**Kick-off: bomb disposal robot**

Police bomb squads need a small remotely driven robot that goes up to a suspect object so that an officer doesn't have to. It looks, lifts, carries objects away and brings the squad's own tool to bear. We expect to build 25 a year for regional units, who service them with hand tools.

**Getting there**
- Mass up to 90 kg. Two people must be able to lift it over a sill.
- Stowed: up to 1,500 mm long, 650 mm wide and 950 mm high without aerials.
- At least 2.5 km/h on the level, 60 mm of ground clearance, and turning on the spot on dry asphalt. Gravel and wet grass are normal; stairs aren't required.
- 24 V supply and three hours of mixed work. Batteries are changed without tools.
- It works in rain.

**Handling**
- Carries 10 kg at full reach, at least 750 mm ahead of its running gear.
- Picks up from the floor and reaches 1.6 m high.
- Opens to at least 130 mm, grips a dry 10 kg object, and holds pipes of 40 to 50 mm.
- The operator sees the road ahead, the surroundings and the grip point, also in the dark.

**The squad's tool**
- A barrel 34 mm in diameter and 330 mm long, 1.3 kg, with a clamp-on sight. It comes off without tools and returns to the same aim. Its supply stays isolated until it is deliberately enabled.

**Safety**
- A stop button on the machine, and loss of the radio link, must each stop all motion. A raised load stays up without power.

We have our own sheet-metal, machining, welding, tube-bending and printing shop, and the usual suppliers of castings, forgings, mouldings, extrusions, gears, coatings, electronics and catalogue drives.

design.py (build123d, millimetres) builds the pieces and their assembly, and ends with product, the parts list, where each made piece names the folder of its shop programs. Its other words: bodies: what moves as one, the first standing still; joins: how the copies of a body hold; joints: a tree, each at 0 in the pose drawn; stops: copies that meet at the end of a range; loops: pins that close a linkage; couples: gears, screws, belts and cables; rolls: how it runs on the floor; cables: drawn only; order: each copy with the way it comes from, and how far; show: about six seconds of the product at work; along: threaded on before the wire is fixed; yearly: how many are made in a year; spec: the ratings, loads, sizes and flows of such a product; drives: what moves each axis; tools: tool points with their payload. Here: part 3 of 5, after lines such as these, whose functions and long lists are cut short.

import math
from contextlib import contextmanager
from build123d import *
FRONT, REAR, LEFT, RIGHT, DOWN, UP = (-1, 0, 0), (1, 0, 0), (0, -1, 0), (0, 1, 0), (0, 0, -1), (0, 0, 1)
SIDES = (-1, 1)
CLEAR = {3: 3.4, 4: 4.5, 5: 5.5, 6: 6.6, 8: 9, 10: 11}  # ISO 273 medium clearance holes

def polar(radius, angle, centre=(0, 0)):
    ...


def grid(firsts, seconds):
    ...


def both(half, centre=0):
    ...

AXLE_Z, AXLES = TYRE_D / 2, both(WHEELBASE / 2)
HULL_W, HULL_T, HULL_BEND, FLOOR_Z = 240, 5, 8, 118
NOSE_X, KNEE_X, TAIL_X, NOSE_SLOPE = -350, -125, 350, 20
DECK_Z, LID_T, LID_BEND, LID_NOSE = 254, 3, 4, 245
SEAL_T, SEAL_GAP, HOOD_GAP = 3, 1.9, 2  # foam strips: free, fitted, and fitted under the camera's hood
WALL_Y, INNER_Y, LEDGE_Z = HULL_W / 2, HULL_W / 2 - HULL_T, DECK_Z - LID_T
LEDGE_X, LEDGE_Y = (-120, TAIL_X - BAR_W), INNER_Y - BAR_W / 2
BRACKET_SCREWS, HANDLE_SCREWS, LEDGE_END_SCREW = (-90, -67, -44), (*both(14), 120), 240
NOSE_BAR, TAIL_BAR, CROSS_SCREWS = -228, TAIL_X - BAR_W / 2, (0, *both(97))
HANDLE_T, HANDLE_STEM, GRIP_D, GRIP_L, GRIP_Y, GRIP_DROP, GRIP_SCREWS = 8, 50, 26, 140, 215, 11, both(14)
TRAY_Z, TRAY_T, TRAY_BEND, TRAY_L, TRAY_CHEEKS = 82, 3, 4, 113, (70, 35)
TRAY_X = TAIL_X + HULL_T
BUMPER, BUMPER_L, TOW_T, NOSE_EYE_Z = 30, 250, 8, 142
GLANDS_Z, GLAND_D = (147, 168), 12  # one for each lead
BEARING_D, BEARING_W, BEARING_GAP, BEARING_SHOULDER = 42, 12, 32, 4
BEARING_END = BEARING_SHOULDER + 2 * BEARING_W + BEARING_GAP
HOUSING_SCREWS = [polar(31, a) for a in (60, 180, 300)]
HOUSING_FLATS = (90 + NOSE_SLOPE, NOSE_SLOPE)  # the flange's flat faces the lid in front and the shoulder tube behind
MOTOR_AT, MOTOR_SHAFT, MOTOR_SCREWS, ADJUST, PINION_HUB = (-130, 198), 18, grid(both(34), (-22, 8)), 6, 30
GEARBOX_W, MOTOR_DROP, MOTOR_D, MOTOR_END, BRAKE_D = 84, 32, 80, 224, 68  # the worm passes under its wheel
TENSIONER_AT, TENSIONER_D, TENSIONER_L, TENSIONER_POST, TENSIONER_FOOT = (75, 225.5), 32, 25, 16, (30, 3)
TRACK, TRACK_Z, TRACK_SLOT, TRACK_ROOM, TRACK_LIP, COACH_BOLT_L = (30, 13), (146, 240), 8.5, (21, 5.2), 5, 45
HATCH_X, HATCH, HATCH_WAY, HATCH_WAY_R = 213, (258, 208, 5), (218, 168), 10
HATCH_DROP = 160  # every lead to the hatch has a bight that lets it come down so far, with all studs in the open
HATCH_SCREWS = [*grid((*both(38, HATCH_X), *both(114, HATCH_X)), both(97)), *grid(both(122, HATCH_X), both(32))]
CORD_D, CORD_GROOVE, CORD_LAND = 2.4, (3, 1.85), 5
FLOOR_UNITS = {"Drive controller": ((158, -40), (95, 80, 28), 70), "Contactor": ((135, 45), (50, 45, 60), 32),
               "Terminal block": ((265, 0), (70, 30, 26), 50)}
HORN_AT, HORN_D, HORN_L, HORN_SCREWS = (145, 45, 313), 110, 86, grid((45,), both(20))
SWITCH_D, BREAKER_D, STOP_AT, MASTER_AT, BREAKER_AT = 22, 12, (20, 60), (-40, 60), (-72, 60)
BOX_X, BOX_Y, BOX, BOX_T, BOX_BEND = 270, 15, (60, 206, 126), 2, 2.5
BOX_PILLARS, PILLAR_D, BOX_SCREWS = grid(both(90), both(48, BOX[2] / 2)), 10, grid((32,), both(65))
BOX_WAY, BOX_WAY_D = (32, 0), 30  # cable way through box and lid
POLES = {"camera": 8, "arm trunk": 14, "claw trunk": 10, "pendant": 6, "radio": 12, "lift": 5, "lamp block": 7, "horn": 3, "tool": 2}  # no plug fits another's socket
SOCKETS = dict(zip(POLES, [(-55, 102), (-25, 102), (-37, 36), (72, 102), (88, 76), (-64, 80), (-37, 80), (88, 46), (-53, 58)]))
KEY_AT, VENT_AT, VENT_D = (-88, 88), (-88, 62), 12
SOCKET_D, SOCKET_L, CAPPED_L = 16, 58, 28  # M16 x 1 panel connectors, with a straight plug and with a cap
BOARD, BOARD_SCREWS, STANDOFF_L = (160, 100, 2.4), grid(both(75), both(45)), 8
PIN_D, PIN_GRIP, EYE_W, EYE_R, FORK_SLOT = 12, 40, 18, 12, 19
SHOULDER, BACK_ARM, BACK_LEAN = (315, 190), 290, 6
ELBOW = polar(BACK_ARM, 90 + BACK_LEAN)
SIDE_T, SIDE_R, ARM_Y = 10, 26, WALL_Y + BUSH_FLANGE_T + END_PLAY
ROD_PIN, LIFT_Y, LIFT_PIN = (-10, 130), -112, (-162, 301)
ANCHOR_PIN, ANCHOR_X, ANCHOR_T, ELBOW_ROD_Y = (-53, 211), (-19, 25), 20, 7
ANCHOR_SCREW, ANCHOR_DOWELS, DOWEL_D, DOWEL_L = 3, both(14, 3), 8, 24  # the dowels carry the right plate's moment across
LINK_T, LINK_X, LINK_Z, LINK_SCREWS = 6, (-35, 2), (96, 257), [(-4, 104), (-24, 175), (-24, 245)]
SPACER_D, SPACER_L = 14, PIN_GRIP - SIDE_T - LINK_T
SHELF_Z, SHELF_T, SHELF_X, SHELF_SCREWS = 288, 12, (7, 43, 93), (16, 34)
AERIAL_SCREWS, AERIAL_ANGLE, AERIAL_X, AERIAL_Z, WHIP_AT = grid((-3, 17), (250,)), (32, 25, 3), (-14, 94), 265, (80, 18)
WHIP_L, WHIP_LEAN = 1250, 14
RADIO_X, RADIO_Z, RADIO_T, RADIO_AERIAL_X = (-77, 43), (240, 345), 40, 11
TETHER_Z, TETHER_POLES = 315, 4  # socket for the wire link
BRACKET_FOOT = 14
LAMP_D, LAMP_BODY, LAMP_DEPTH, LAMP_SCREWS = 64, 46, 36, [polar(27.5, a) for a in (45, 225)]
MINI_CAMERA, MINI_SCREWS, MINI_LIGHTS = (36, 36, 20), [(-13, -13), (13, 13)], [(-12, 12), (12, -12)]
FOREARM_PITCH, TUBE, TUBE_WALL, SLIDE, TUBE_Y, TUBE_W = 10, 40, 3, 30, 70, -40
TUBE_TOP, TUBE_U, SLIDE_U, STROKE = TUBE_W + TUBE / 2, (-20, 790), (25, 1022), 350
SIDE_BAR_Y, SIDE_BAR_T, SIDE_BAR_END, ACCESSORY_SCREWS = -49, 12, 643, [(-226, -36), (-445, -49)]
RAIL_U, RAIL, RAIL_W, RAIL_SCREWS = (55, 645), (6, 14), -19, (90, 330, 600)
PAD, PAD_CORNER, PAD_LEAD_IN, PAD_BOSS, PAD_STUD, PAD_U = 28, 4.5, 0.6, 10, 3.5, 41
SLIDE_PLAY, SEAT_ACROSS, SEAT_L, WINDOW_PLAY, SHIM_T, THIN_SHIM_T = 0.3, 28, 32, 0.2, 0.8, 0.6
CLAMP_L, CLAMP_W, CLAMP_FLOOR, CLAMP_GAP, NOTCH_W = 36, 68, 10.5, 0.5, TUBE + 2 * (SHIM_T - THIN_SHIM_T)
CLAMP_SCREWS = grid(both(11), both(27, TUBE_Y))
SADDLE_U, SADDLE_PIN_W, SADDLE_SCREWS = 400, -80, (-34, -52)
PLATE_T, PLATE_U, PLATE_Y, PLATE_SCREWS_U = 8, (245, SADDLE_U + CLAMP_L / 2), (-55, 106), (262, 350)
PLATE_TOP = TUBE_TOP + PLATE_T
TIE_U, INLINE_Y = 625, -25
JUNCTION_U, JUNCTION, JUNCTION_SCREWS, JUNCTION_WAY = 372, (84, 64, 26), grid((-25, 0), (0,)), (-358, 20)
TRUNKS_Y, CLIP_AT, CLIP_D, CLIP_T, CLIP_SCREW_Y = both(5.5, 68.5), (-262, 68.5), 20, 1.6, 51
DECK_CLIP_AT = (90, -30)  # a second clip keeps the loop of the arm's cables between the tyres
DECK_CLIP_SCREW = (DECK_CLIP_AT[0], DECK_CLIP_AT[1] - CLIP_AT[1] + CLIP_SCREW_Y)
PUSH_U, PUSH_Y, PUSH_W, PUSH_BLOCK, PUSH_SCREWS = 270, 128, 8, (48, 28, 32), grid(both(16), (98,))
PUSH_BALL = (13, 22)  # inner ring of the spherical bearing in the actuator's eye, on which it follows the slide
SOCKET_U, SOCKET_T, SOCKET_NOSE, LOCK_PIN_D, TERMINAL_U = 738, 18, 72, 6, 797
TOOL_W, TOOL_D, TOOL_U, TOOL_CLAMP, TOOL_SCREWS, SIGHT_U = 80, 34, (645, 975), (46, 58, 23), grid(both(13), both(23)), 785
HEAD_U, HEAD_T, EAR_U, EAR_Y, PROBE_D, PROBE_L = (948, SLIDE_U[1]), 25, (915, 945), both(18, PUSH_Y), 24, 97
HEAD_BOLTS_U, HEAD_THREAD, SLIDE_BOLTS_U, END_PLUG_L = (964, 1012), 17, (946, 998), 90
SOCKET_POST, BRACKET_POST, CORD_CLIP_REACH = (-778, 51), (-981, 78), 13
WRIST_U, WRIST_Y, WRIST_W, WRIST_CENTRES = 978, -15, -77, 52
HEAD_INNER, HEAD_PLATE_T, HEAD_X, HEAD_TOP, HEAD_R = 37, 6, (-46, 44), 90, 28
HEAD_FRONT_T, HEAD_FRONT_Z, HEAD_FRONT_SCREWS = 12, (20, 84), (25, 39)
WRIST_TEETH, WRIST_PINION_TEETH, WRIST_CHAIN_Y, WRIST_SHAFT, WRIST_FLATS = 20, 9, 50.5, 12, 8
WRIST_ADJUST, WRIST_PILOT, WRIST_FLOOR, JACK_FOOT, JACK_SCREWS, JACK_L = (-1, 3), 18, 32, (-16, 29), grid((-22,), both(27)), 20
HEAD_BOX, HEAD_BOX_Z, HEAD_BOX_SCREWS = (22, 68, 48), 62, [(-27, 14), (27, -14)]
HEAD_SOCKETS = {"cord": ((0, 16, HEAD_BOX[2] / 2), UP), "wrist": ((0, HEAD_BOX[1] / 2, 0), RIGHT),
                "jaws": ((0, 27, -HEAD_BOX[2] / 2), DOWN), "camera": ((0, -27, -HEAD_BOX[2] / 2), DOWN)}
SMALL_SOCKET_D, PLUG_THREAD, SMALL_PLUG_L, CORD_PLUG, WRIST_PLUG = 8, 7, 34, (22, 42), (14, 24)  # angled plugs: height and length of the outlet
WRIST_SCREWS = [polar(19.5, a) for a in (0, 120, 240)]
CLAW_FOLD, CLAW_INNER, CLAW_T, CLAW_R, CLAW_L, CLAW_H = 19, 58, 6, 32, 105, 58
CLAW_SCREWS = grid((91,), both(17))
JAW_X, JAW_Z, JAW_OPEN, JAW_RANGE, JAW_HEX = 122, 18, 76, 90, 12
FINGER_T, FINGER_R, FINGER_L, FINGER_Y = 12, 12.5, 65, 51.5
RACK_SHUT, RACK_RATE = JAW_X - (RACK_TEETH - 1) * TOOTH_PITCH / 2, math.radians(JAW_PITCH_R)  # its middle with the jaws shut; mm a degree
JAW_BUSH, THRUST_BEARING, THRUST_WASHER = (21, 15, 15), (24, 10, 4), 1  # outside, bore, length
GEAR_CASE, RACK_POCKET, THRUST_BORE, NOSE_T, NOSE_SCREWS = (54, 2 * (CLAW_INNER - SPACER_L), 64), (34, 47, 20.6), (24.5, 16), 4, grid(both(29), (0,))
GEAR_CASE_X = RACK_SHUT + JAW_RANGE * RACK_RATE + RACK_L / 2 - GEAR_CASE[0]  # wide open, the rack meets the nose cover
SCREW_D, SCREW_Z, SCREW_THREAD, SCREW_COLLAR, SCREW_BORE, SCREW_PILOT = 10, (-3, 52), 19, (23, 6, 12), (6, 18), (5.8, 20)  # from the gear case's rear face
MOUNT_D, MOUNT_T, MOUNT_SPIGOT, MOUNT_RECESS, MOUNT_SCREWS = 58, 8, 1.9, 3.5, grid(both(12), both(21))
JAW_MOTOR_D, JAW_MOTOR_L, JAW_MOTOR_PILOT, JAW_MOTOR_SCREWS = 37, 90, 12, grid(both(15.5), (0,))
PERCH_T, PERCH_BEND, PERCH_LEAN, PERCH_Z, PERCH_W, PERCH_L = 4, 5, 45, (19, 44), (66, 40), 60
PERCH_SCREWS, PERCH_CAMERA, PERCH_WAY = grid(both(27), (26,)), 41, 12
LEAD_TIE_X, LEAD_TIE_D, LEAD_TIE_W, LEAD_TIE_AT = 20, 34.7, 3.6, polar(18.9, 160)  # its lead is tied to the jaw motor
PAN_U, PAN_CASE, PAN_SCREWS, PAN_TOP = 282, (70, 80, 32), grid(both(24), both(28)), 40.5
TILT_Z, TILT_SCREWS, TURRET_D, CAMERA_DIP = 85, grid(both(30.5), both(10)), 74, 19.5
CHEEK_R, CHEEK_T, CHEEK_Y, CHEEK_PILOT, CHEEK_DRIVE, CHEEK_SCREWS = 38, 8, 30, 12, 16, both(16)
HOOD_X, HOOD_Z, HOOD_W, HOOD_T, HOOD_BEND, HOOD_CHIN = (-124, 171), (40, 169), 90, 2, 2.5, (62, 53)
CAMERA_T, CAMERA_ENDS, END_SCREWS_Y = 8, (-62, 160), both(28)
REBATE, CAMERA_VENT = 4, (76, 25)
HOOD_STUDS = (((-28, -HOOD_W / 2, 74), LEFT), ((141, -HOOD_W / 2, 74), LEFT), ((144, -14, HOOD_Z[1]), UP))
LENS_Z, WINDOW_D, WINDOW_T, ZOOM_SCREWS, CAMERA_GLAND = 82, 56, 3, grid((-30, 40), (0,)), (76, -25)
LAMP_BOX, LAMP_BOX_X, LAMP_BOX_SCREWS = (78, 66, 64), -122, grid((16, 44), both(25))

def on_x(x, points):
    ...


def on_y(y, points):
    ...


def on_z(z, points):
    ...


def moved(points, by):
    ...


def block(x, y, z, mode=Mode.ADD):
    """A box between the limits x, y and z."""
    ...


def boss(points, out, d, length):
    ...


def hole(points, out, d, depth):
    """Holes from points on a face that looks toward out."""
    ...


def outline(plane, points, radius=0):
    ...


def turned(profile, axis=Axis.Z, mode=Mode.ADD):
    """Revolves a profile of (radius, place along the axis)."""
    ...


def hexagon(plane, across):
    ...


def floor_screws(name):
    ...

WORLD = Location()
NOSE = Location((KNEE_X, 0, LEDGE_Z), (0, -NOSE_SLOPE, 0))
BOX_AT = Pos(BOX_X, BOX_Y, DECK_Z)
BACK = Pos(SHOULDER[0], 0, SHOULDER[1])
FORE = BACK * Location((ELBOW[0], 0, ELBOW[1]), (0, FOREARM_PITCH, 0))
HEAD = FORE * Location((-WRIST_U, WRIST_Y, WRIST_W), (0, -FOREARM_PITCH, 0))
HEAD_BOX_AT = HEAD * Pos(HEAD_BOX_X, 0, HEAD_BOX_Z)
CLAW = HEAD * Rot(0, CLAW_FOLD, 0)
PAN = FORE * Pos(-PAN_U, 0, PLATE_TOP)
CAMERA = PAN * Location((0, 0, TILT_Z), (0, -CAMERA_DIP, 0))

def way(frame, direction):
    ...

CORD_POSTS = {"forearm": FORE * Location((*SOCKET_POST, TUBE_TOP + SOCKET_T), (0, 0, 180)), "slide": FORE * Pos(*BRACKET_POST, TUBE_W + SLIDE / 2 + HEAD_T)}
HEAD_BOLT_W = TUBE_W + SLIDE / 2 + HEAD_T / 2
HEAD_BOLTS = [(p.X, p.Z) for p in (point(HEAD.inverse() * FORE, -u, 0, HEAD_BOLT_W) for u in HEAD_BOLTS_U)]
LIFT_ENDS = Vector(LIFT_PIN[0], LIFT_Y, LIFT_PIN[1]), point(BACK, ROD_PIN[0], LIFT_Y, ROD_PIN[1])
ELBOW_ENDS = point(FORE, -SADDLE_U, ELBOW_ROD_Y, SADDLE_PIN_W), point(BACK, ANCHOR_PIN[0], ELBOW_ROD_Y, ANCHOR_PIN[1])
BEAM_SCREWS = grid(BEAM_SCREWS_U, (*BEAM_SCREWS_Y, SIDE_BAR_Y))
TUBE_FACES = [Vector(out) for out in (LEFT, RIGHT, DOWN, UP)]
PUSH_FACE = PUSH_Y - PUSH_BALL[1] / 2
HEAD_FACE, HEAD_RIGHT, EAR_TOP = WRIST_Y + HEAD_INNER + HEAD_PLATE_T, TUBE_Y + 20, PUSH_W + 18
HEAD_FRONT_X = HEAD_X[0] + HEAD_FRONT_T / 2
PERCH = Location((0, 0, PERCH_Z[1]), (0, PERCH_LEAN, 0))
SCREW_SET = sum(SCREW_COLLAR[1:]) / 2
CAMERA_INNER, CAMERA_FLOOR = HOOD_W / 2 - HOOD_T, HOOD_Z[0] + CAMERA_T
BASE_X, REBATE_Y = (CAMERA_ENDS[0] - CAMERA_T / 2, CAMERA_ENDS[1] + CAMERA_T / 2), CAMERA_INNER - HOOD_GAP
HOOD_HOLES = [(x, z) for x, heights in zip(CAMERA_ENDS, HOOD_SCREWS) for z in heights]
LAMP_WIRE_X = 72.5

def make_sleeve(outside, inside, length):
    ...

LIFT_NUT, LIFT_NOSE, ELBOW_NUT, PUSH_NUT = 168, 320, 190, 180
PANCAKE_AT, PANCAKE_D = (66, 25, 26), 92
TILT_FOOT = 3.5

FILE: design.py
def make_master_switch():
    with BuildPart() as part:
        turned([(0, -34), (SWITCH_D / 2, -34), (SWITCH_D / 2, 0), (15, 0), (15, 9), (0, 9)])
        block(both(14), both(4), (9, 22))
    return part.part


def make_breaker():
    with BuildPart() as part:
        turned([(0, -34), (BREAKER_D / 2, -34), (BREAKER_D / 2, 0), (8, 0), (8, 5), (5, 6), (4, 13), (0, 14)])
    return part.part


def make_panel_nut(d, wide, high):
    with BuildPart() as part:
        extrude(hexagon(Plane.XY, wide), high)
        hole([(0, 0, high)], UP, d, high)
    return part.part


def make_cable_clip(d, reach, screw):
    middle = d / 2 + 2
    with BuildPart() as part:
        boss([(-6, 0, middle)], REAR, 2 * middle, 12)
        block(both(6), (-reach - 6, 0), (0, CLIP_T))
        hole([(6, 0, middle)], REAR, d, 12)
        hole([(0, -reach, CLIP_T)], UP, CLEAR[screw], CLIP_T)
    return part.part


def make_cable_tie():
    with BuildPart() as part:
        with BuildSketch(Plane.YZ):
            for wall, mode in ((1, Mode.ADD), (0, Mode.SUBTRACT)):
                Circle(LEAD_TIE_D / 2 + wall, mode=mode)
                with Locations(LEAD_TIE_AT):
                    Circle(1.7 + wall, mode=mode)
        extrude(amount=LEAD_TIE_W / 2, both=True)
    return part.part


def make_connector(poles, long=SOCKET_L):
    with BuildPart() as part:
        turned([(0, -12), (SOCKET_D / 2, -12), (SOCKET_D / 2, 0), (10, 0), (10, 3), (7.5, 3), (7.5, 6), (9.5, 6), (9.5, 17), (8.5, 18), (8.5, 0.75 * long), (5, long), (0, long)])
        boss([(*polar(5, 360 * k / poles), -12) for k in range(poles)], DOWN, 1.5, 2)  # solder cups
    return part.part


def make_key_switch():
    with BuildPart() as part:
        turned([(0, -14), (SOCKET_D / 2, -14), (SOCKET_D / 2, 0), (10, 0), (10, 6), (8, 9), (0, 9)])
        block(both(4), both(1), (3, 9), Mode.SUBTRACT)
    return part.part


def make_vent_plug():
    with BuildPart() as part:
        turned([(0, -10), (VENT_D / 2, -10), (VENT_D / 2, 0), (8.5, 0), (8.5, 5), (7, 7), (0, 7)])
    return part.part


def make_grommet():
    r, low = BOX_WAY_D / 2, -LID_T - BOX_T - 1
    with BuildPart() as part:
        turned([(r - 1.5, low), (r, low), (r, 0), (r + 2, 0), (r + 2, 1.5), (r - 1.5, 1.5)])
    return part.part


def make_cable_bush():
    r = CLEAR[6] / 2
    with BuildPart() as part:
        turned([(r - 1, -6), (r, -6), (r, 0), (r + 1, 0), (r + 1, 1), (r - 1, 1)])
    return part.part


def make_radio():
    with BuildPart() as part:
        block(RADIO_X, (0, RADIO_T), RADIO_Z)
        fillet(part.edges(), 4)
        hole(on_y(0, AERIAL_SCREWS), LEFT, 6, 14)
        hole([(RADIO_AERIAL_X, RADIO_T / 2, RADIO_Z[1])], UP, 10, 10)
        hole([(RADIO_X[1], RADIO_T / 2, TETHER_Z)], REAR, SOCKET_D, 16)
    return part.part


def make_radio_aerial():
    with BuildPart() as part:
        turned([(0, -8), (5, -8), (5, 0), (7, 0), (7, 26), (5, 28), (5, 36), (6, 36), (6, 42), (4.5, 44), (4.5, 76), (6, 76), (6, 84), (1.2, 86), (1.2, 266), (0, 266)])
    return part.part


WHIP_BASE = 44


def make_whip_aerial():
    with BuildPart() as part:
        turned([(0, -12), (5, -12), (5, 0), (9, 0), (9, 8), (6, 9), (6, 14), (8, 14), (8, 28), (5, 30), (5, WHIP_BASE - 4), (3, WHIP_BASE + 2), (0, WHIP_BASE + 2)])
        boss([(0, 0, WHIP_BASE - 2)], way(Rot(0, -WHIP_LEAN, 0), UP), 2.5, WHIP_L)
    return part.part


LAMP_BEZEL = 16


def make_lamp():
    r = LAMP_D / 2
    with BuildPart() as part:
        turned([(0, -LAMP_DEPTH), (10, -LAMP_DEPTH), (LAMP_BODY / 2, -14), (LAMP_BODY / 2, 0), (r, 0), (r, LAMP_BEZEL - 4), (r - 4, LAMP_BEZEL), (23, LAMP_BEZEL), (23, 9),
                (20, 9), (16, -10), (6, -22), (0, -22)])
        hole(on_z(LAMP_BEZEL, LAMP_SCREWS), UP, 3.2, LAMP_BEZEL)
        hole(on_z(LAMP_BEZEL, LAMP_SCREWS), UP, 6, 8)
    return part.part


def make_lamp_glass():
    with BuildPart() as part:
        turned([(0, 9), (23, 9), (23, 12), (16, 14), (8, 15), (0, 15.5)])
    return part.part


def make_mini_camera():
    long, wide, high = MINI_CAMERA
    with BuildPart() as part:
        block(both(long / 2), both(wide / 2), (0, high))
        fillet(part.edges().filter_by(Axis.Z), 3)
        boss([(0, 0, high)], UP, 18, 3)
        hole([(0, 0, high + 3)], UP, 13, 2)
        hole(on_z(high, MINI_SCREWS), UP, CLEAR[3], high)
        hole(on_z(high, MINI_LIGHTS), UP, 6, 1)
    return part.part


def make_microphone():
    with BuildPart() as part:
        block(both(17), both(13), (0, 42))
        fillet(part.edges(), 4)
        boss([(0, 0, 0)], DOWN, 8, 8)
    return part.part


def make_zoom_camera():
    with BuildPart() as part:
        block((-38, 55), both(25), (CAMERA_FLOOR, LENS_Z + 28))
        boss([(-38, 0, LENS_Z)], FRONT, 44, 14)
        hole([(-52, 0, LENS_Z)], FRONT, 36, 3)
        hole(on_z(CAMERA_FLOOR, ZOOM_SCREWS), DOWN, 4, 8)
    return part.part


def make_window():
    with BuildPart() as part:
        boss([(0, 0, 0)], UP, WINDOW_D, WINDOW_T)
    return part.part

def make_junction_box():
    long, wide, high = JUNCTION
    with BuildPart() as part:
        block(both(long / 2), both(wide / 2), (0, high))
        fillet(part.edges().filter_by(Axis.Z), 4)
        hole([(-x, y, 0) for x, y in JUNCTION_SCREWS], DOWN, 4, 10)
    return part.part


def make_junction_caps():
    with BuildPart() as part:
        block((-38, 34), both(7), (0, 1))
        with Locations(*((x, 0, 1) for x in (-31, -8, 27))):
            Cylinder(6.5, 8, align=(Align.CENTER, Align.CENTER, Align.MIN))
        fillet(part.edges().group_by(Axis.Z)[-1], 2.5)
    return part.part


def head_socket_d(name):
    return SOCKET_D if name == "cord" else SMALL_SOCKET_D


def make_head_box():
    deep, wide, high = HEAD_BOX
    with BuildPart() as part:
        Box(deep, wide, high)
        fillet(part.edges().filter_by(Axis.X), 2)
        boss([(-deep / 2, 0, 0)], FRONT, 32, 14)  # screw cap over its terminals
        chamfer(part.edges().group_by(Axis.X)[0], 1.5)
        hole(on_x(-deep / 2, HEAD_BOX_SCREWS), FRONT, CLEAR[4], deep)
        for name, (at, out) in HEAD_SOCKETS.items():
            hole([at], out, head_socket_d(name), PLUG_THREAD + 1)
    return part.part


def make_straight_plug():
    r = SMALL_SOCKET_D / 2
    with BuildPart() as part:
        turned([(0, -PLUG_THREAD), (r, -PLUG_THREAD), (r, 0), (r + 1, 0), (r + 1, 8), (r + 0.5, 8), (r + 0.5, 22), (3, SMALL_PLUG_L), (0, SMALL_PLUG_L)])
    return part.part


def make_angled_plug(d, high, long):
    r, nut = d / 2, 0.6 * d
    with BuildPart() as part:
        turned([(0, -PLUG_THREAD), (r, -PLUG_THREAD), (r, 0), (nut, 0), (nut, high / 2), (r, high / 2), (r, high + r - 1), (r - 1, high + r), (0, high + r)])
        boss([(0, 0, high)], REAR, d - 2.5, long)
    return part.part


INLINE_Z, INLINE_X = 14, (-20, 112)


def make_inline_connector():
    with BuildPart() as part:
        turned([(0, INLINE_X[0]), (6, INLINE_X[0]), (8, -4), (11, -2), (11, 16), (12.5, 16), (12.5, 34), (11, 34), (11, 54), (13, 54), (13, 62), (11.5, 62), (11.5, 84),
                (8, 86), (6, INLINE_X[1]), (0, INLINE_X[1])], Axis.X)
        block(both(15), (0, 27), (-INLINE_Z, 3 - INLINE_Z))
        block((0, 15), (-4, 6), (-INLINE_Z, 0))
        hole([(x, 20, -INLINE_Z) for x in both(9)], DOWN, CLEAR[4], 3)
    return part.part


def make_lock_pin():
    head = CLAMP_W / 2
    with BuildPart() as part:
        boss([(0, -head, 0)], RIGHT, LOCK_PIN_D, CLAMP_W + 7)
        with Locations(*on_y(head + 1.1, grid(both(LOCK_PIN_D / 2 - 0.7), (0,)))):  # its locking balls
            Sphere(1.25)
        boss([(0, -head, 0)], LEFT, 11, 24)
        with Locations(Location((0, -head - 21, 13), (90, 0, 0))):
            Torus(14, 1.8)
    return part.part


def make_tool_terminal():
    with BuildPart() as part:
        turned([(0, -12), (3, -12), (3, 0), (8, 0), (8, 10), (6, 10), (6, 14), (9, 14), (9, 30), (7, 33), (0, 33)])
    return part.part


def make_tool_barrel():
    length, r = TOOL_U[1] - TOOL_U[0], TOOL_D / 2
    with BuildPart() as part:
        turned([(0, 0), (r - 3, 0), (r, 3), (r, length - 2), (r - 2, length), (r - 6, length), (r - 6, length - 60), (0, length - 60)])
    return part.part


def make_sight():
    with BuildPart() as part:
        boss([(0, 0, 0)], FRONT, TOOL_D + 12, 34)
        block((-34, 0), both(10), (0, 32))
        boss([(6, 0, 32)], FRONT, 27, 66)
        hole([(0, 0, 0)], REAR, TOOL_D, 34)
        hole([(-60, 0, 32)], FRONT, 22, 2)
        boss(on_y(-12, grid((-9, -34), (32,))), LEFT, 4, 3)  # adjusting screws
    return part.part


# ---------------------------------------------------------------- standard fasteners

HEXAGON = {3: 5.5, 4: 7, 5: 8, 6: 10, 8: 13, 10: 16, 12: 18, 16: 24}
CAP_HEAD = {3: 5.5, 4: 7, 5: 8.5, 6: 10, 8: 13}
BUTTON_HEAD = {3: 5.7, 4: 7.6, 5: 9.5, 6: 10.5, 8: 14}
KEY_SIZE = {3: 2, 4: 2.5, 5: 3, 6: 4, 8: 5}
LOCK_NUT = {5: (4.7, 6.2), 6: (5.2, 7), 8: (6.8, 9.2), 12: (10.8, 14.4)}
WASHER = {6: (6.4, 18, 1.6), 12: (13, 24, 2.5), 16: (17, 30, 3)}


def make_cap_screw(d, length):
    with BuildPart() as part:
        turned([(0, -length), (d / 2, -length), (d / 2, 0), (CAP_HEAD[d] / 2, 0), (CAP_HEAD[d] / 2, 0.9 * d), (0.45 * CAP_HEAD[d], d), (0, d)])
        extrude(hexagon(Plane.XY.offset(d), KEY_SIZE[d] + 1), -d / 2, mode=Mode.SUBTRACT)
    return part.part


def make_button_screw(d, length):
    r, high = BUTTON_HEAD[d] / 2, 0.55 * d
    with BuildPart() as part:
        turned([(0, -length), (d / 2, -length), (d / 2, 0), (r, 0), (r, 0.15 * high), (0.82 * r, 0.6 * high), (0.45 * r, high), (0, high)])
        extrude(hexagon(Plane.XY.offset(high), KEY_SIZE[d]), -0.6 * high, mode=Mode.SUBTRACT)
    return part.part


def make_rod_stock(d, length):
    with BuildPart() as part:
        boss([(0, 0, 0)], DOWN, d, length)
    return part.part


def make_dowel(d, length):
    c, r = d / 10, d / 2
    with BuildPart() as part:
        turned([(0, 0), (r - c, 0), (r, c), (r, length - c), (r - c, length), (0, length)])
    return part.part


def make_coach_bolt():
    with BuildPart() as part:
        turned([(0, -COACH_BOLT_L), (4, -COACH_BOLT_L), (4, 0), (10, 0), (10, 0.8), (7, 3.4), (3, 4.6), (0, 4.8)])
        block(both(4), both(4), (0.5 - TRACK_LIP, 0))
    return part.part


def make_set_screw(d, length):
    with BuildPart() as part:
        turned([(0, -length), (0.38 * d, -length), (d / 2, 0.12 * d - length), (d / 2, 0), (0, 0)])
        extrude(hexagon(Plane.XY, d / 2), -d / 2, mode=Mode.SUBTRACT)
    return part.part


def make_wing_screw():
    with BuildPart() as part:
        turned([(0, -35), (2.5, -35), (2.5, 0), (4.5, 0), (3.5, 7), (0, 7)])
        extrude(outline(Plane.XZ, [(-3, 3), (3, 3), (10, 9), (9, 13), (0, 7), (-9, 13), (-10, 9)]), 1, both=True)
    return part.part


def make_nut(d, high, collar=0):
    with BuildPart() as part:
        extrude(hexagon(Plane.XY, HEXAGON[d]), high)
        boss([(0, 0, 0)], UP, 0.92 * HEXAGON[d], max(collar, high))
        hole([(0, 0, 0)], DOWN, d, max(collar, high))
    return part.part


def make_washer(d):
    inside, outside, thick = WASHER[d]
    return make_sleeve(outside, inside, thick)


def make_dome_nut():
    with BuildPart() as part:
        extrude(hexagon(Plane.XY, HEXAGON[16]), 12.8)
        boss([(0, 0, 0)], UP, 22.8, 20.6)
        with Locations((0, 0, 20.6)):
            Sphere(11.39)
        hole([(0, 0, 0)], DOWN, 16, 19.2)
    return part.part


def make_wing_nut():
    with BuildPart() as part:
        Cone(6, 4.8, 7.8, align=(Align.CENTER, Align.CENTER, Align.MIN))
        extrude(outline(Plane.XZ, [(-5, 2.8), (5, 2.8), (15, 13.8), (10, 15.6), (4, 7.8), (-4, 7.8), (-10, 15.6), (-15, 13.8)]), 1.2, both=True)
        hole([(0, 0, 0)], DOWN, 6, 16)
    return part.part


def make_e_clip():
    with BuildPart() as part:
        boss([(0, 0, 0)], UP, 18.5, 1.1)
        hole([(0, 0, 1.1)], UP, 9, 1.1)
        block((0, 10), both(3.8), (0, 1.1), Mode.SUBTRACT)
    return part.part


def make_gland(d, wide, high):
    with BuildPart() as part:
        extrude(hexagon(Plane.XY, wide), 3.5)
        turned([(0, -8), (d / 2, -8), (d / 2, 5.5), (wide / 2 + 0.9, 5.5), (wide / 2 + 0.9, high - 6), (d / 2, high), (0, high)])
        hole([(0, 0, high)], UP, d - 4, high + 8)
    return part.part


# ---------------------------------------------------------------- where each copy stands, in the order of assembly

PLACES, BODIES, JOINS, ORDER = {}, {"hull": []}, [], [[]]


def aim(frame, at, out, x=None):
    """The place at a point of a frame whose z looks toward out."""
    return frame * Plane(at, x_dir=x, z_dir=out).location


def place(name, body, *places):
    first = len(PLACES.setdefault(name, [])) + 1
    PLACES[name] += places
    copies = [f"{name}-{first + k}" for k in range(len(places))]
    BODIES.setdefault(body, []).extend(copies)
    return copies


def step(copies, *moves, **how):
    """Puts copies on; moves lead from their place outward."""
    moves = [Vector(m) for m in moves]
    if len(moves) == 1:
        how.update({"from": moves[0].normalized(), "travel": moves[0].length})
    elif moves:
        how["path"] = moves
    ORDER[-1].append({"put": copies, **how})
    return copies


def fit(name, body, at, *moves, **how):
    return step(place(name, body, at), *moves, **how)[0]


def slide_on(name, body, at, travel, *then):
    """Fits a copy that comes along its own z."""
    return fit(name, body, at, way(at, UP) * travel, *then)


def screws(name, body, frame, points, out, *then):
    length = float(name.rpartition("x")[2])
    return step(place(name, body, *(aim(frame, p, out) for p in points)), way(frame, out) * (length + 2), *then)


def join(how, first, *others):
    JOINS.extend([first, other, how] for other in others)


@contextmanager
def bench(name, *moves):
    """What is fitted within is built aside, then put on as one."""
    ORDER.append([])
    yield
    steps = ORDER.pop()
    ORDER[-1].append({"group": name, "steps": steps})
    step(["@" + name], *moves)


def up(travel):
    return Vector(0, 0, travel)


def across(travel):
    return Vector(0, travel, 0)


def aft(travel):
    return Vector(travel, 0, 0)


def side(s):
    return "left" if s < 0 else "right"


def outward(x, s, y, z=AXLE_Z, toward=REAR):
    return aim(WORLD, (x, s * y, z), (0, s, 0), toward)


def along(start, end):
    """The frame of an actuator: x from its fixed eye to its rod's."""
    return Plane(start, x_dir=end - start, z_dir=(end - start).cross(Vector(RIGHT))).location


def clevis_pin(body, frame, at):
    """A pin from the left through a fork of standard width, and its clip."""
    head = aim(frame, Vector(at) + across(-PIN_GRIP / 2), LEFT, REAR)
    slide_on("Clevis pin", body, head, PIN_GRIP + 6)
    fit("E-clip", body, head * Pos(0, 0, -PIN_GRIP - 1.425), way(frame, FRONT) * 20)


def end_screw(body, at):
    slide_on("Wide washer M6", body, at, 10)
    screws("Button screw M6x16", body, at, [(0, 0, 2)], UP)


def fit_lamp(body, at):
    step(place("Lamp", body, at) + place("Lamp glass", body, at), way(at, UP) * (LAMP_DEPTH + 5))
    screws("Cap screw M3x12", body, at, on_z(8, LAMP_SCREWS), UP, way(at, UP) * 10)


def fit_mini_camera(body, at):
    slide_on("Small camera", body, at, 20)
    screws("Button screw M3x25", body, at, on_z(MINI_CAMERA[2], MINI_SCREWS), UP)


def weld_hull():
    hull = fit("Hull", "hull", WORLD)
    nose = fit("Nose plate", "hull", Pos(NOSE_X - HULL_T, 0, 0), aft(-30))
    rear = fit("Rear plate", "hull", Pos(TAIL_X, 0, 0), aft(30))
    bars = [fit("Cross bar", "hull", at, up(60)) for at in (NOSE * Pos(NOSE_BAR, 0, 0), Pos(TAIL_BAR, 0, LEDGE_Z))]
    ledges = [fit("Ledge", "hull", Pos(0, s * LEDGE_Y, LEDGE_Z), up(40)) for s in SIDES]
    tray = fit("Battery tray", "hull", Pos(TRAY_X, 0, TRAY_Z), aft(30))
    bumper_at = Pos(TRAY_X + TRAY_L + BUMPER / 2, 0, TRAY_Z + BUMPER / 2)
    bumper = fit("Bumper", "hull", bumper_at, aft(30))
    eye_plate = fit("Tow eye", "hull", bumper_at * Pos(BUMPER / 2, 0, 0), aft(30))
    nose_eye = fit("Tow eye", "hull", Location((NOSE_X - HULL_T, 0, NOSE_EYE_Z), (0, 0, 180)), aft(-30))
    tube = fit("Shoulder tube", "hull", BACK, across(HULL_W + 10))
    tracks = [slide_on("Tensioner track", "hull", outward(TENSIONER_AT[0], s, WALL_Y, TRACK_Z[0], UP), 20) for s in SIDES]
    join("weld", hull, nose, rear, *bars, *ledges, tube, *tracks)  # TIG
    join("weld", tray, rear, bumper)
    join("weld", bumper, eye_plate)
    join("weld", nose, nose_eye)


def wheel_body(x, s):
    return f"{side(s)} {'front' if x < 0 else 'rear'} wheel"


def fit_axles():
    for s in SIDES:
        join("press", "Shoulder tube-1", slide_on("Pivot bush", "hull", outward(SHOULDER[0], s, WALL_Y, SHOULDER[1]), 25))
    for s in SIDES:
        for x, flat in zip(AXLES, HOUSING_FLATS):
            body, at = wheel_body(x, s), outward(x, s, INNER_Y)
            clocked = outward(x, s, INNER_Y, toward=way(Rot(0, -flat, 0), REAR))
            with bench(body + " cartridge", across(-30 * s), up(150)):
                housing = fit("Axle housing", "hull", clocked)
                inner_rings = []
                for depth in (BEARING_SHOULDER + BEARING_W, BEARING_END):
                    seat_at = at * Pos(0, 0, -depth)
                    _, inner = step(place("Axle bearing", "hull", seat_at) + place("Axle bearing ring", body, seat_at), across(-70 * s))
                    inner_rings.append(inner)
                    if depth < BEARING_END:
                        fit("Bearing spacer", body, seat_at * Pos(0, 0, -BEARING_GAP), across(-60 * s))
                fit("Circlip", "hull", at * Pos(0, 0, -BEARING_END - 1.75), across(-15 * s))
                join("press", housing, slide_on("Lip seal", "hull", at * Pos(0, 0, HULL_T - 4.5), 10))
            screws("Button screw M6x16", "hull", clocked, on_z(HULL_T, HOUSING_SCREWS), UP)
            join("press", slide_on("Axle", body, at, 100), *inner_rings)
            inside = at * Pos(0, 0, -BEARING_END) * Rot(180, 0, 0)
            slide_on("Washer M12", body, inside, 24)
            slide_on("Lock nut M12", body, inside * Pos(0, 0, WASHER[12][2]), 22)


MOTOR_Y = INNER_Y - GEARBOX_W / 2


def motor_face(s):
    return outward(MOTOR_AT[0], s, INNER_Y, MOTOR_AT[1])


def fit_power_units():
    for s in SIDES:
        at, wall = Pos(MOTOR_AT[0], s * MOTOR_Y, MOTOR_AT[1]), moved(MOTOR_SCREWS, MOTOR_AT)
        step(place("Drive motor", "hull", at) + place("Drive shaft", f"{side(s)} motor", motor_face(s)), across(-42 * s), up(300))
        step(place("Wide washer M6", "hull", *(aim(WORLD, p, (0, s, 0)) for p in on_y(s * WALL_Y, wall))), across(10 * s))
        screws("Button screw M6x20", "hull", WORLD, on_y(s * (WALL_Y + 2), wall), (0, s, 0))
    for s in SIDES:
        at = outward(TENSIONER_AT[0], s, WALL_Y + TRACK[1], TENSIONER_AT[1])
        fit("Coach bolt", "hull", at * Pos(0, 0, -TRACK_LIP) * Rot(180, 0, 0), up(40))
        # The tensioner is a roller that idles on its post; it stands with the hull
        for name, height in (("Tensioner post", 0), ("Tensioner", TENSIONER_FOOT[1] + 0.25), ("Wide washer M8", TENSIONER_L), ("Lock nut M8", TENSIONER_L + 2)):
            slide_on(name, "hull", at * Pos(0, 0, height), 55)
    screws("Gland M12x1.5", "hull", WORLD, on_x(TRAY_X, grid((0,), GLANDS_Z)), REAR, aft(10))


def close_hull():
    join("glue", "Hull-1", fit("Lid seal", "hull", WORLD, up(30)))
    with bench("lid", up(60)):
        fit("Lid", "hull", WORLD)
        with bench("box", up(20)):
            box = fit("Electronics box", "hull", BOX_AT)
            join("weld", box, *(fit("Box side", "hull", BOX_AT * Pos(0, s * (BOX[1] - BOX_T) / 2, 0), across(10 * s)) for s in SIDES))  # TIG
        screws("Button screw M5x12", "hull", BOX_AT, on_z(-LID_T, BOX_SCREWS), DOWN)
        for x, y in BOX_SCREWS:
            slide_on("Lock nut M5", "hull", BOX_AT * Pos(x, y, BOX_T), 10, aft(50))
        join("press", box, slide_on("Grommet", "hull", BOX_AT * Pos(*BOX_WAY, BOX_T), 10, aft(60)))
        for name, at in SOCKETS.items():
            slide_on(f"Connector {POLES[name]} poles", "hull", aim(BOX_AT, (0, *at), FRONT), 20)
        slide_on("Key switch", "hull", aim(BOX_AT, (0, *KEY_AT), FRONT, UP), 20)
        step(place("Connector nut", "hull", *(aim(BOX_AT, p, REAR) for p in on_x(BOX_T, [*SOCKETS.values(), KEY_AT]))), aft(70))
        slide_on("Vent plug", "hull", aim(BOX_AT, (0, *VENT_AT), FRONT), 20)
        slide_on("Breaker nut", "hull", aim(BOX_AT, (BOX_T, *VENT_AT), REAR), 70)
        step(place("Box pillar", "hull", *(aim(BOX_AT, p, REAR) for p in on_x(BOX_T, BOX_PILLARS))), aft(70))
        screws("Button screw M4x10", "hull", BOX_AT, on_x(0, BOX_PILLARS), FRONT)
        cover_at = BOX_AT * Pos(BOX[0], 0, BOX[2] / 2)
        with bench("controller", aft(30)):
            cover = fit("Box cover", "hull", cover_at)
            join("glue", cover, fit("Box seal", "hull", cover_at, aft(-10)))
            # The standoffs clinch themselves into the sheet
            join("press", cover, *step(place("Standoff", "hull", *(aim(cover_at, p, FRONT) for p in on_x(BOX_T, BOARD_SCREWS))), aft(12)))
            board_at = aim(cover_at, (BOX_T - STANDOFF_L, 0, 0), FRONT, LEFT)
            slide_on("Control board", "hull", board_at, 10)
            screws("Button screw M3x6", "hull", board_at, on_z(BOARD[2], BOARD_SCREWS), UP)
        screws("Button screw M4x10", "hull", BOX_AT, on_x(BOX[0] + BOX_T, BOX_PILLARS), REAR)
        step(place("Horn", "hull", Pos(HORN_AT)) + place("Horn cone", "hull", Pos(HORN_AT)), aft(-60))
        screws("Button screw M5x10", "hull", WORLD, on_z(LEDGE_Z, moved(HORN_SCREWS, HORN_AT)), DOWN)
        slide_on("Cable clip", "hull", Pos(*DECK_CLIP_AT, DECK_Z), 10)
        screws("Button screw M5x12", "hull", WORLD, [(*DECK_CLIP_SCREW, DECK_Z + CLIP_T)], UP)
        slide_on("Lock nut M5", "hull", aim(WORLD, (*DECK_CLIP_SCREW, LEDGE_Z), DOWN), 10)
        for name, nut, at in (("Stop button", "Switch nut", STOP_AT), ("Master switch", "Switch nut", MASTER_AT), ("Breaker", "Breaker nut", BREAKER_AT)):
            slide_on(name, "hull", Pos(*at, DECK_Z), 40)
            slide_on(nut, "hull", aim(WORLD, (*at, LEDGE_Z), DOWN), 40)
    screws("Button screw M5x12", "hull", NOSE, on_z(LID_T, grid((NOSE_BAR,), CROSS_SCREWS)), UP)
    screws("Button screw M5x12", "hull", WORLD, on_z(DECK_Z, grid((TAIL_BAR,), CROSS_SCREWS)), UP)
    screws("Button screw M6x16", "hull", WORLD, on_z(DECK_Z, [*grid(BRACKET_SCREWS, (LEDGE_Y,)), *grid((LEDGE_END_SCREW,), both(LEDGE_Y))]), UP)
    for s in SIDES:
        with bench(side(s) + " handle", up(40)):
            fit("Handle plate", "hull", Location((0, 0, DECK_Z + HANDLE_T / 2), (90 - 90 * s, 0, 0)))
            fit("Handle grip", "hull", aim(WORLD, (0, s * GRIP_Y, DECK_Z - GRIP_DROP), REAR, UP), up(-20))
            screws("Button screw M5x20", "hull", WORLD, on_z(DECK_Z + HANDLE_T, grid(GRIP_SCREWS, (s * GRIP_Y,))), UP)
        screws("Button screw M6x25", "hull", WORLD, on_z(DECK_Z + HANDLE_T, grid(HANDLE_SCREWS, (s * LEDGE_Y,))), UP)
    fit("Actuator bracket", "hull", Pos(LIFT_ENDS[0]), up(30))
    screws("Button screw M6x30", "hull", WORLD, on_z(DECK_Z + BRACKET_FOOT, grid(BRACKET_SCREWS, (-LEDGE_Y,))), UP)


def close_hatch():
    under = FLOOR_Z - HATCH[2]
    with bench("power units", up(-HATCH_DROP)):
        fit("Floor hatch", "hull", Pos(HATCH_X, 0, FLOOR_Z))
        slide_on("Hatch seal", "hull", Pos(HATCH_X, 0, FLOOR_Z - CORD_GROOVE[1] + CORD_D / 2), 10)
        for name, (middle, _, _) in FLOOR_UNITS.items():
            slide_on(name, "hull", Pos(*middle, FLOOR_Z), 20)
            screws("Button screw M5x12", "hull", WORLD, on_z(under, floor_screws(name)), DOWN)
    screws("Button screw M5x10", "hull", WORLD, on_z(under, HATCH_SCREWS), DOWN)


def jaw_frame(s):
    """A finger shaft's frame: z along the shaft, x along its fingers."""
    return CLAW * Rot(90 - 90 * s, 0, 0) * Location((JAW_X, 0, JAW_Z), (0, -JAW_OPEN, 0)) * Rot(90, 0, 0)


def jaw_body(s):
    return "upper jaw" if s > 0 else "lower jaw"


CLAW_CAMERA = aim(CLAW * Pos(GEAR_CASE_X, 0, 0) * PERCH, (0, 0, PERCH_CAMERA), REAR, RIGHT)


def fit_jaws():
    ahead, case_at = way(CLAW, REAR), CLAW * Pos(GEAR_CASE_X, 0, 0)
    axis, nose_at = aim(case_at, (0, 0, 0), REAR, RIGHT), case_at * Pos(GEAR_CASE[0], 0, 0)
    fit("Motor mount", "claw", axis)
    step(place("Jaw motor", "claw", case_at * Pos(-MOUNT_T, 0, 0)) + place("Jaw motor shaft", "jaw screw", axis * Pos(0, 0, -MOUNT_T)), ahead * -30)
    screws("Cap screw M3x10", "claw", axis, on_z(-MOUNT_RECESS, JAW_MOTOR_SCREWS), UP)
    with bench("spindle", ahead * 25):
        fit("Jaw screw", "jaw screw", axis)
        for z, out in zip(SCREW_COLLAR[1:], (DOWN, UP)):  # one bearing for opening, one for closing
            at = aim(axis, (0, 0, z), out)
            step(place("Thrust bearing", "jaw screw", at) + place("Thrust bearing ring", "claw", at * Pos(0, 0, THRUST_BEARING[2] - THRUST_WASHER)), way(at, UP) * 45)
    screws("Set screw M4x6", "jaw screw", axis, [(8.5, 0, SCREW_SET)], REAR, way(axis, REAR) * 5)
    case = fit("Gear case", "claw", case_at, ahead * 60)
    screws("Cap screw M4x16", "claw", axis, on_z(-MOUNT_T, MOUNT_SCREWS), DOWN)
    with bench("claw camera", way(CLAW, UP) * 30):
        fit("Camera bracket", "claw", case_at)
        fit_mini_camera("claw", CLAW_CAMERA)
    screws("Button screw M4x12", "claw", case_at, on_x(-PERCH_T, PERCH_SCREWS), FRONT)
    join("tie", "Jaw motor-1", fit("Cable tie", "claw", CLAW * Pos(LEAD_TIE_X, 0, 0), in_place="tied"))
    fit("Rack", "rack", CLAW * Pos(RACK_SHUT + JAW_OPEN * RACK_RATE, 0, 0), ahead * 30)  # the motor draws it in
    fit("Nose cover", "claw", nose_at, ahead * 10)
    screws("Button screw M4x16", "claw", nose_at, on_x(NOSE_T, NOSE_SCREWS), REAR)
    for s in SIDES:
        at, body = jaw_frame(s), jaw_body(s)
        slide_on("Jaw shaft", body, at, 100)
        for k in SIDES:
            join("press", case, slide_on("Jaw bush", "claw", aim(at, (0, 0, k * (GEAR_CASE[1] / 2 - JAW_BUSH[2])), (0, 0, k)), 45))
        for k in SIDES:
            finger_at = at * Pos(0, 0, k * FINGER_Y)
            with bench(f"{body} finger {SIDES.index(k) + 1}", way(at, UP) * 25 * k):
                join("glue", fit("Finger", body, finger_at), fit("Finger pad", body, finger_at, way(at, LEFT) * 15))
            screws("Set screw M4x6", body, finger_at, [(0, -JAW_HEX / 2 - 6, 0)], LEFT)


def head_socket(name):
    """A socket's frame on the head box: z out of it, x along an angled plug's outlet."""
    return aim(HEAD_BOX_AT, *HEAD_SOCKETS[name], UP if name == "wrist" else RIGHT)


def fit_wrist():
    shaft_at = aim(HEAD, (0, 0, WRIST_CENTRES), LEFT, REAR)
    step(place("Wrist motor", "slide", HEAD) + place("Wrist shaft", "wrist motor", shaft_at))
    fit("Head front", "slide", HEAD * Pos(HEAD_FRONT_X, 0, 0), aft(-20))
    for s in SIDES:
        with bench(side(s) + " head plate", across(30 * s)):
            plate = fit("Head plate", "slide", HEAD * Pos(0, s * (HEAD_INNER + HEAD_PLATE_T / 2), 0))
            join("press", plate, slide_on("Wrist pin", "slide", aim(HEAD, (0, s * HEAD_INNER, 0), (0, s, 0)), -35))
        screws("Button screw M5x16", "slide", HEAD, on_y(s * (HEAD_INNER + HEAD_PLATE_T), grid((HEAD_FRONT_X,), HEAD_FRONT_SCREWS)), (0, s, 0))
    step(place("Washer M6", "slide", *(aim(HEAD, p, LEFT) for p in on_y(-HEAD_INNER - HEAD_PLATE_T, HEAD_BOLTS))), across(-10))
    screws("Cap screw M6x20", "slide", HEAD, on_y(-HEAD_INNER - HEAD_PLATE_T - WASHER[6][2], HEAD_BOLTS), LEFT)
    screws(f"Set screw M5x{JACK_L}", "slide", HEAD, on_z(WRIST_FLOOR - JACK_L, JACK_SCREWS), DOWN)
    step(place("Nut M5", "slide", *(aim(HEAD, p, DOWN) for p in on_z(HEAD_FRONT_Z[0], JACK_SCREWS))), up(-12))
    fit("Head box", "slide", HEAD_BOX_AT, aft(-20))
    screws("Button screw M4x30", "slide", HEAD_BOX_AT, on_x(-HEAD_BOX[0] / 2, HEAD_BOX_SCREWS), FRONT)
    with bench("jaws", way(CLAW, REAR) * 100):
        fit_jaws()
    for s in SIDES:
        outside = s * (CLAW_INNER + CLAW_T)
        step(place("Spacer", "claw", *(aim(CLAW, p, (0, s, 0)) for p in on_y(s * GEAR_CASE[1] / 2, CLAW_SCREWS))), across(30 * s))
        slide_on("Washer M16", "slide", aim(HEAD, (0, s * (HEAD_INNER + HEAD_PLATE_T), 0), (0, s, 0)), 30)
        with bench(side(s) + " claw plate", across(35 * s)):
            plate = fit("Claw plate", "claw", CLAW * Pos(0, outside - s * CLAW_T / 2, 0))
            join("press", plate, slide_on("Pivot bush", "claw", aim(CLAW, (0, outside, 0), (0, s, 0)), 25))
            if s < 0:
                slide_on("Wrist sprocket", "claw", aim(CLAW, (0, -WRIST_CHAIN_Y, 0), LEFT, REAR), -20)
                screws("Button screw M4x12", "claw", CLAW, on_y(outside, WRIST_SCREWS), LEFT)
        screws("Button screw M6x40", "claw", CLAW, on_y(outside, CLAW_SCREWS), (0, s, 0))
    pinion_at = shaft_at * Pos(0, 0, WRIST_CHAIN_Y)
    slide_on("Wrist pinion", "wrist motor", pinion_at, 15)
    slide_on("Wide washer M4", "wrist motor", pinion_at * Pos(0, 0, 8), 8)
    screws("Button screw M4x12", "wrist motor", pinion_at, [(0, 0, 9)], UP)
    fit("Wrist chain", "slide", aim(HEAD, (0, -WRIST_CHAIN_Y, 0), LEFT, REAR), in_place="opened")


def fit_camera():
    lift = way(CAMERA, UP)
    shaft_at = aim(CAMERA, (0, 0, 0), LEFT, UP)
    step(place("Tilt motor", "turret", PAN) + place("Tilt shaft", "camera", shaft_at), way(PAN, UP) * 30)
    screws("Button screw M4x10", "turret", PAN, on_z(PAN_TOP + TILT_FOOT, TILT_SCREWS), UP, way(PAN, UP) * 70)
    for s in SIDES:
        fit("Tilt cheek", "camera", CAMERA * Pos(0, s * (CHEEK_Y + CHEEK_T / 2), 0), across(15 * s))
        end_screw("camera", aim(CAMERA, (0, s * (CHEEK_Y + CHEEK_T), 0), (0, s, 0)))
        screws("Button screw M4x12", "camera", CAMERA, [(0, s * (CHEEK_Y + CHEEK_T), CHEEK_DRIVE)], (0, s, 0))
    with bench("camera chassis", lift * 30):
        base = fit("Camera base", "camera", CAMERA * Pos(0, 0, HOOD_Z[0]))
        for s in SIDES:
            join("glue", base, fit("Base seal", "camera", CAMERA * Pos(0, s * (REBATE_Y + SEAL_T / 2), CAMERA_FLOOR), across(10 * s)))
        fit("Zoom camera", "camera", CAMERA, lift * 20)
        screws("Button screw M4x12", "camera", CAMERA, on_z(HOOD_Z[0], ZOOM_SCREWS), DOWN)
        for name, x, inward in zip(("Camera front", "Camera back"), CAMERA_ENDS, SIDES[::-1]):
            with bench(name.lower(), lift * 130):
                wall = fit(name, "camera", CAMERA * Pos(x, 0, 0))
                join("glue", wall, fit("Wall seal", "camera", CAMERA * Pos(x + inward * (CAMERA_T + REBATE) / 2, 0, 0), way(CAMERA, REAR) * 10 * inward))
        screws("Button screw M4x16", "camera", CAMERA, on_z(HOOD_Z[0], grid(CAMERA_ENDS, END_SCREWS_Y)), DOWN)
        join("glue", "Camera front-1", slide_on("Window", "camera", aim(CAMERA, (CAMERA_ENDS[0] - CAMERA_T / 2 + WINDOW_T, 0, LENS_Z), FRONT), 10))
        screws("Gland M12x1.5", "camera", CAMERA, on_z(HOOD_Z[0], [CAMERA_GLAND]), DOWN, lift * -10)
        slide_on("Camera vent", "camera", aim(CAMERA, (*CAMERA_VENT, HOOD_Z[0]), DOWN), 15)
    screws("Button screw M4x16", "camera", CAMERA, on_z(CAMERA_FLOOR, grid(CHEEK_SCREWS, both(CHEEK_Y + CHEEK_T / 2))), UP)
    with bench("hood", lift * 140):
        hood = fit("Hood", "camera", CAMERA)
        join("weld", hood, fit("Hood wall", "camera", CAMERA, lift * -10))  # TIG, ground flush
        for at, out in HOOD_STUDS:
            screws("Button screw M3x8", "camera", CAMERA, [at], out)
            slide_on("Nut M3", "camera", aim(CAMERA, Vector(at) - Vector(out) * HOOD_T, -Vector(out)), 10)
        box_at = CAMERA * Pos(LAMP_BOX_X, 0, HOOD_Z[1])
        slide_on("Lamp box", "camera", box_at, 10)
        screws("Button screw M4x8", "camera", box_at, on_z(-HOOD_T, LAMP_BOX_SCREWS), DOWN)
        join("press", hood, slide_on("Cable bush", "camera", aim(box_at, (LAMP_WIRE_X, 0, -HOOD_T), DOWN), 10))
        fit_lamp("camera", aim(box_at, (0, 0, LAMP_BOX[2] / 2), FRONT, LEFT) * Rot(0, 0, 90))
    for s in SIDES:
        screws("Button screw M3x8", "camera", CAMERA, on_y(s * HOOD_W / 2, HOOD_HOLES), (0, s, 0))

def fit_forearm():
    ahead, lift, tube_at = way(FORE, FRONT), way(FORE, UP), FORE * Pos(0, TUBE_Y, TUBE_W)
    fit("Outer tube", "forearm", tube_at)
    with bench("slide", ahead * 800):
        inner = fit("Sliding tube", "slide", tube_at)
        for out in TUBE_FACES:
            seat_at = aim(tube_at, aft(-PAD_U) + out * SEAT_ACROSS / 2, out, REAR)
            slide_on("Shim", "slide", seat_at, 8)
            join("press", inner, slide_on("Slide pad", "slide", seat_at * Pos(0, 0, SHIM_T), 8))
    fit("Root plug", "forearm", tube_at * Pos(0, 0, 0.1), ahead * -45)
    with bench("elbow", lift * 20):
        beam = fit("Elbow beam", "forearm", FORE)
        for s in SIDES:
            join("press", beam, slide_on("Pivot bush", "forearm", aim(FORE, (0, s * WALL_Y, 0), (0, s, 0)), 25))
        fit("Pivot shaft", "back arm", aim(FORE, (0, 0, 0), RIGHT), across(270))
    fit("Side bar", "forearm", FORE * Pos(0, SIDE_BAR_Y, 0), lift * -20)
    screws("Cap screw M6x55", "forearm", FORE, on_z(TUBE / 2, BEAM_SCREWS), UP)
    rail_y = SIDE_BAR_Y - SIDE_BAR_T / 2
    fit("Rail", "forearm", FORE * Pos(0, rail_y, 0), across(-15))
    screws("Button screw M3x12", "forearm", FORE, [(-u, rail_y - RAIL[0], RAIL_W - 4) for u in RAIL_SCREWS], LEFT)
    fit("Lift saddle", "forearm", FORE * Pos(-SADDLE_U, 0, 0), lift * -50)
    screws("Button screw M8x25", "forearm", FORE, on_y(rail_y, grid((-SADDLE_U,), SADDLE_SCREWS)), LEFT)
    screws("Button screw M8x12", "forearm", FORE, on_y(rail_y, ACCESSORY_SCREWS), LEFT)
    with bench("pan unit", lift * 20):
        fit("Camera plate", "forearm", FORE * Pos(0, 0, TUBE_TOP))
        step(place("Pan motor", "forearm", PAN) + place("Pan flange", "turret", PAN), lift * 20)
        screws("Button screw M4x16", "forearm", PAN, on_z(-PLATE_T, PAN_SCREWS), DOWN)
        slide_on("Cable clip", "forearm", FORE * Pos(*CLIP_AT, PLATE_TOP), 10)
        screws("Button screw M5x8", "forearm", FORE, [(CLIP_AT[0], CLIP_SCREW_Y, PLATE_TOP + CLIP_T)], UP, lift * 30)
        junction_at = FORE * Pos(-JUNCTION_U, 0, PLATE_TOP)
        step(place("Junction box", "forearm", junction_at) + place("Junction caps", "forearm", junction_at * Pos(0, -22, JUNCTION[2])), lift * 20)
        screws("Button screw M4x16", "forearm", junction_at, [(-x, y, -PLATE_T) for x, y in JUNCTION_SCREWS], DOWN)
    fit("Tie plate", "forearm", FORE * Pos(-TIE_U, 0, TUBE_TOP), lift * 20)
    screws("Button screw M6x20", "forearm", FORE, [(-u, SIDE_BAR_Y, PLATE_TOP) for u in (*PLATE_SCREWS_U, TIE_U)], UP)
    for out in TUBE_FACES:
        back = aft(-SOCKET_U) + out * (TUBE / 2 - THIN_SHIM_T)
        slide_on("Guide pad", "forearm", aim(tube_at, back, -out, REAR), -10)
        slide_on("Thin shim" if out.Z else "Shim", "forearm", aim(tube_at, back, out, REAR), 10)
    for u in (TIE_U, SOCKET_U):
        fit("Tube clamp", "forearm", FORE * Pos(-u, 0, 0), lift * -50)
    screws("Cap screw M5x20", "forearm", FORE, on_z(PLATE_TOP, moved(CLAMP_SCREWS, (-SADDLE_U, 0)) + moved(CLAMP_SCREWS, (-TIE_U, 0))), UP)
    slide_on("Tool socket", "forearm", FORE * Pos(-SOCKET_U, TUBE_Y, TUBE_TOP), 20)
    screws("Cap screw M5x25", "forearm", FORE, on_z(TUBE_TOP + SOCKET_T - 6, moved(CLAMP_SCREWS, (-SOCKET_U, 0))), UP)
    slide_on("Tool terminal", "forearm", FORE * Pos(-TERMINAL_U, TUBE_Y, TUBE_TOP + SOCKET_T), 16)
    slide_on("In-line connector", "forearm", FORE * Pos(-TIE_U, INLINE_Y, PLATE_TOP + INLINE_Z), 20)
    screws("Button screw M4x10", "forearm", FORE, [(x - TIE_U, INLINE_Y + 20, PLATE_TOP + 3) for x in both(9)], UP)
    fit("End plug", "slide", tube_at * Pos(END_PLUG_L / 2 - SLIDE_U[1], 0, 0), ahead * 75)
    slide_on("Head bracket", "slide", FORE, 20)
    screws("Cap screw M6x50", "slide", tube_at, [(-u, 0, -SLIDE / 2) for u in SLIDE_BOLTS_U], DOWN)
    slide_on("Probe tube", "slide", aim(FORE, (-EAR_U[0], PUSH_Y, PUSH_W), FRONT, UP), 40)
    push_at = FORE * Location((-PUSH_U, PUSH_Y, PUSH_W), (0, 0, 180))
    step(place("Extension actuator", "forearm", push_at) + place("Extension rod", "slide", push_at), ahead * -32, across(50))
    slide_on("Anchor block", "forearm", FORE * Pos(-PUSH_U, 0, PLATE_TOP), 40)
    screws("Cap screw M6x40", "forearm", FORE, on_z(PLATE_TOP + PUSH_BLOCK[2], moved(PUSH_SCREWS, (-PUSH_U, 0))), UP)
    screws("Cap screw M8x40", "forearm", FORE, [(-PUSH_U, PUSH_FACE + PUSH_BALL[1], PUSH_W)], RIGHT)
    screws("Cap screw M5x45", "slide", FORE, [(-sum(EAR_U) / 2, PUSH_Y, EAR_TOP)], UP)
    with bench("wrist", across(-20), up(-220)):
        fit_wrist()
    screws("Cap screw M6x80", "slide", FORE, [(-u, HEAD_RIGHT, HEAD_BOLT_W) for u in HEAD_BOLTS_U], RIGHT)
    for name in HEAD_SOCKETS:
        slide_on(f"{name.capitalize()} plug", "slide", head_socket(name), 12)
    for body, at in CORD_POSTS.items():
        slide_on("Spacer", body, at, 5, across(-30))
        slide_on("Cord clip", body, at * Pos(0, CORD_CLIP_REACH, SPACER_L), 5, across(-30))
        screws("Button screw M6x40", body, at, [(0, 0, SPACER_L + CLIP_T)], UP)
    at = along(*ELBOW_ENDS)
    step(place("Elbow actuator", "elbow cylinder", at) + place("Elbow rod", "elbow rod", at), lift * -60)
    clevis_pin("forearm", FORE, (-SADDLE_U, ELBOW_ROD_Y, SADDLE_PIN_W))
    fit_camera()


def fit_arm():
    outside = ARM_Y + SIDE_T
    fit("Pivot shaft", "back arm", aim(BACK, (0, 0, 0), RIGHT), across(270))
    fit("Side plate", "back arm", BACK * Pos(0, -ARM_Y - SIDE_T / 2, 0), across(-15))
    end_screw("back arm", aim(BACK, (0, -outside, 0), LEFT))
    at = along(*LIFT_ENDS)
    step([*place("Lift actuator", "lift cylinder", at), *place("Pancake motor", "lift cylinder", aim(at, PANCAKE_AT, RIGHT)),
          *place("Lift wiper", "lift cylinder", aim(at, (LIFT_NOSE, 0, 0), REAR)), *place("Lift rod", "lift rod", at)], up(220))
    clevis_pin("hull", WORLD, LIFT_ENDS[0])
    step(place("Spacer", "back arm", *(aim(BACK, p, RIGHT) for p in on_y(-ARM_Y, LINK_SCREWS))), aft(-40))
    fit("Link plate", "back arm", BACK * Pos(0, -ARM_Y + SPACER_L + LINK_T / 2, 0), up(160))
    screws("Button screw M6x40", "back arm", BACK, on_y(-outside, LINK_SCREWS), LEFT)
    clevis_pin("back arm", BACK, (ROD_PIN[0], PIN_GRIP / 2 - outside, ROD_PIN[1]))
    with bench("forearm", across(12), up(300)):
        fit_forearm()
    fit("Side plate", "back arm", BACK * Pos(0, ARM_Y + SIDE_T / 2, 0), across(15))
    for y, pivot in ((-outside, ELBOW), (outside, ELBOW), (outside, (0, 0))):
        end_screw("back arm", aim(BACK, on_y(y, [pivot])[0], (0, y, 0)))
    anchor = fit("Anchor bar", "back arm", BACK * Pos(0, 0, ANCHOR_PIN[1]), aft(120))
    fit("Shelf", "back arm", BACK * Pos(0, 0, SHELF_Z), aft(50))
    for s in SIDES:
        dowels = (aim(BACK, (x, s * (outside - DOWEL_L), ANCHOR_PIN[1]), (0, s, 0)) for x in ANCHOR_DOWELS)
        join("press", anchor, *step(place("Dowel", "back arm", *dowels), across(30 * s)))
        screws("Button screw M8x25", "back arm", BACK, [(ANCHOR_SCREW, s * outside, ANCHOR_PIN[1])], (0, s, 0))
        screws("Button screw M6x20", "back arm", BACK, on_y(s * outside, grid(SHELF_SCREWS, (SHELF_Z - SHELF_T / 2,))), (0, s, 0))
    clevis_pin("back arm", BACK, (ANCHOR_PIN[0], ELBOW_ROD_Y, ANCHOR_PIN[1]))
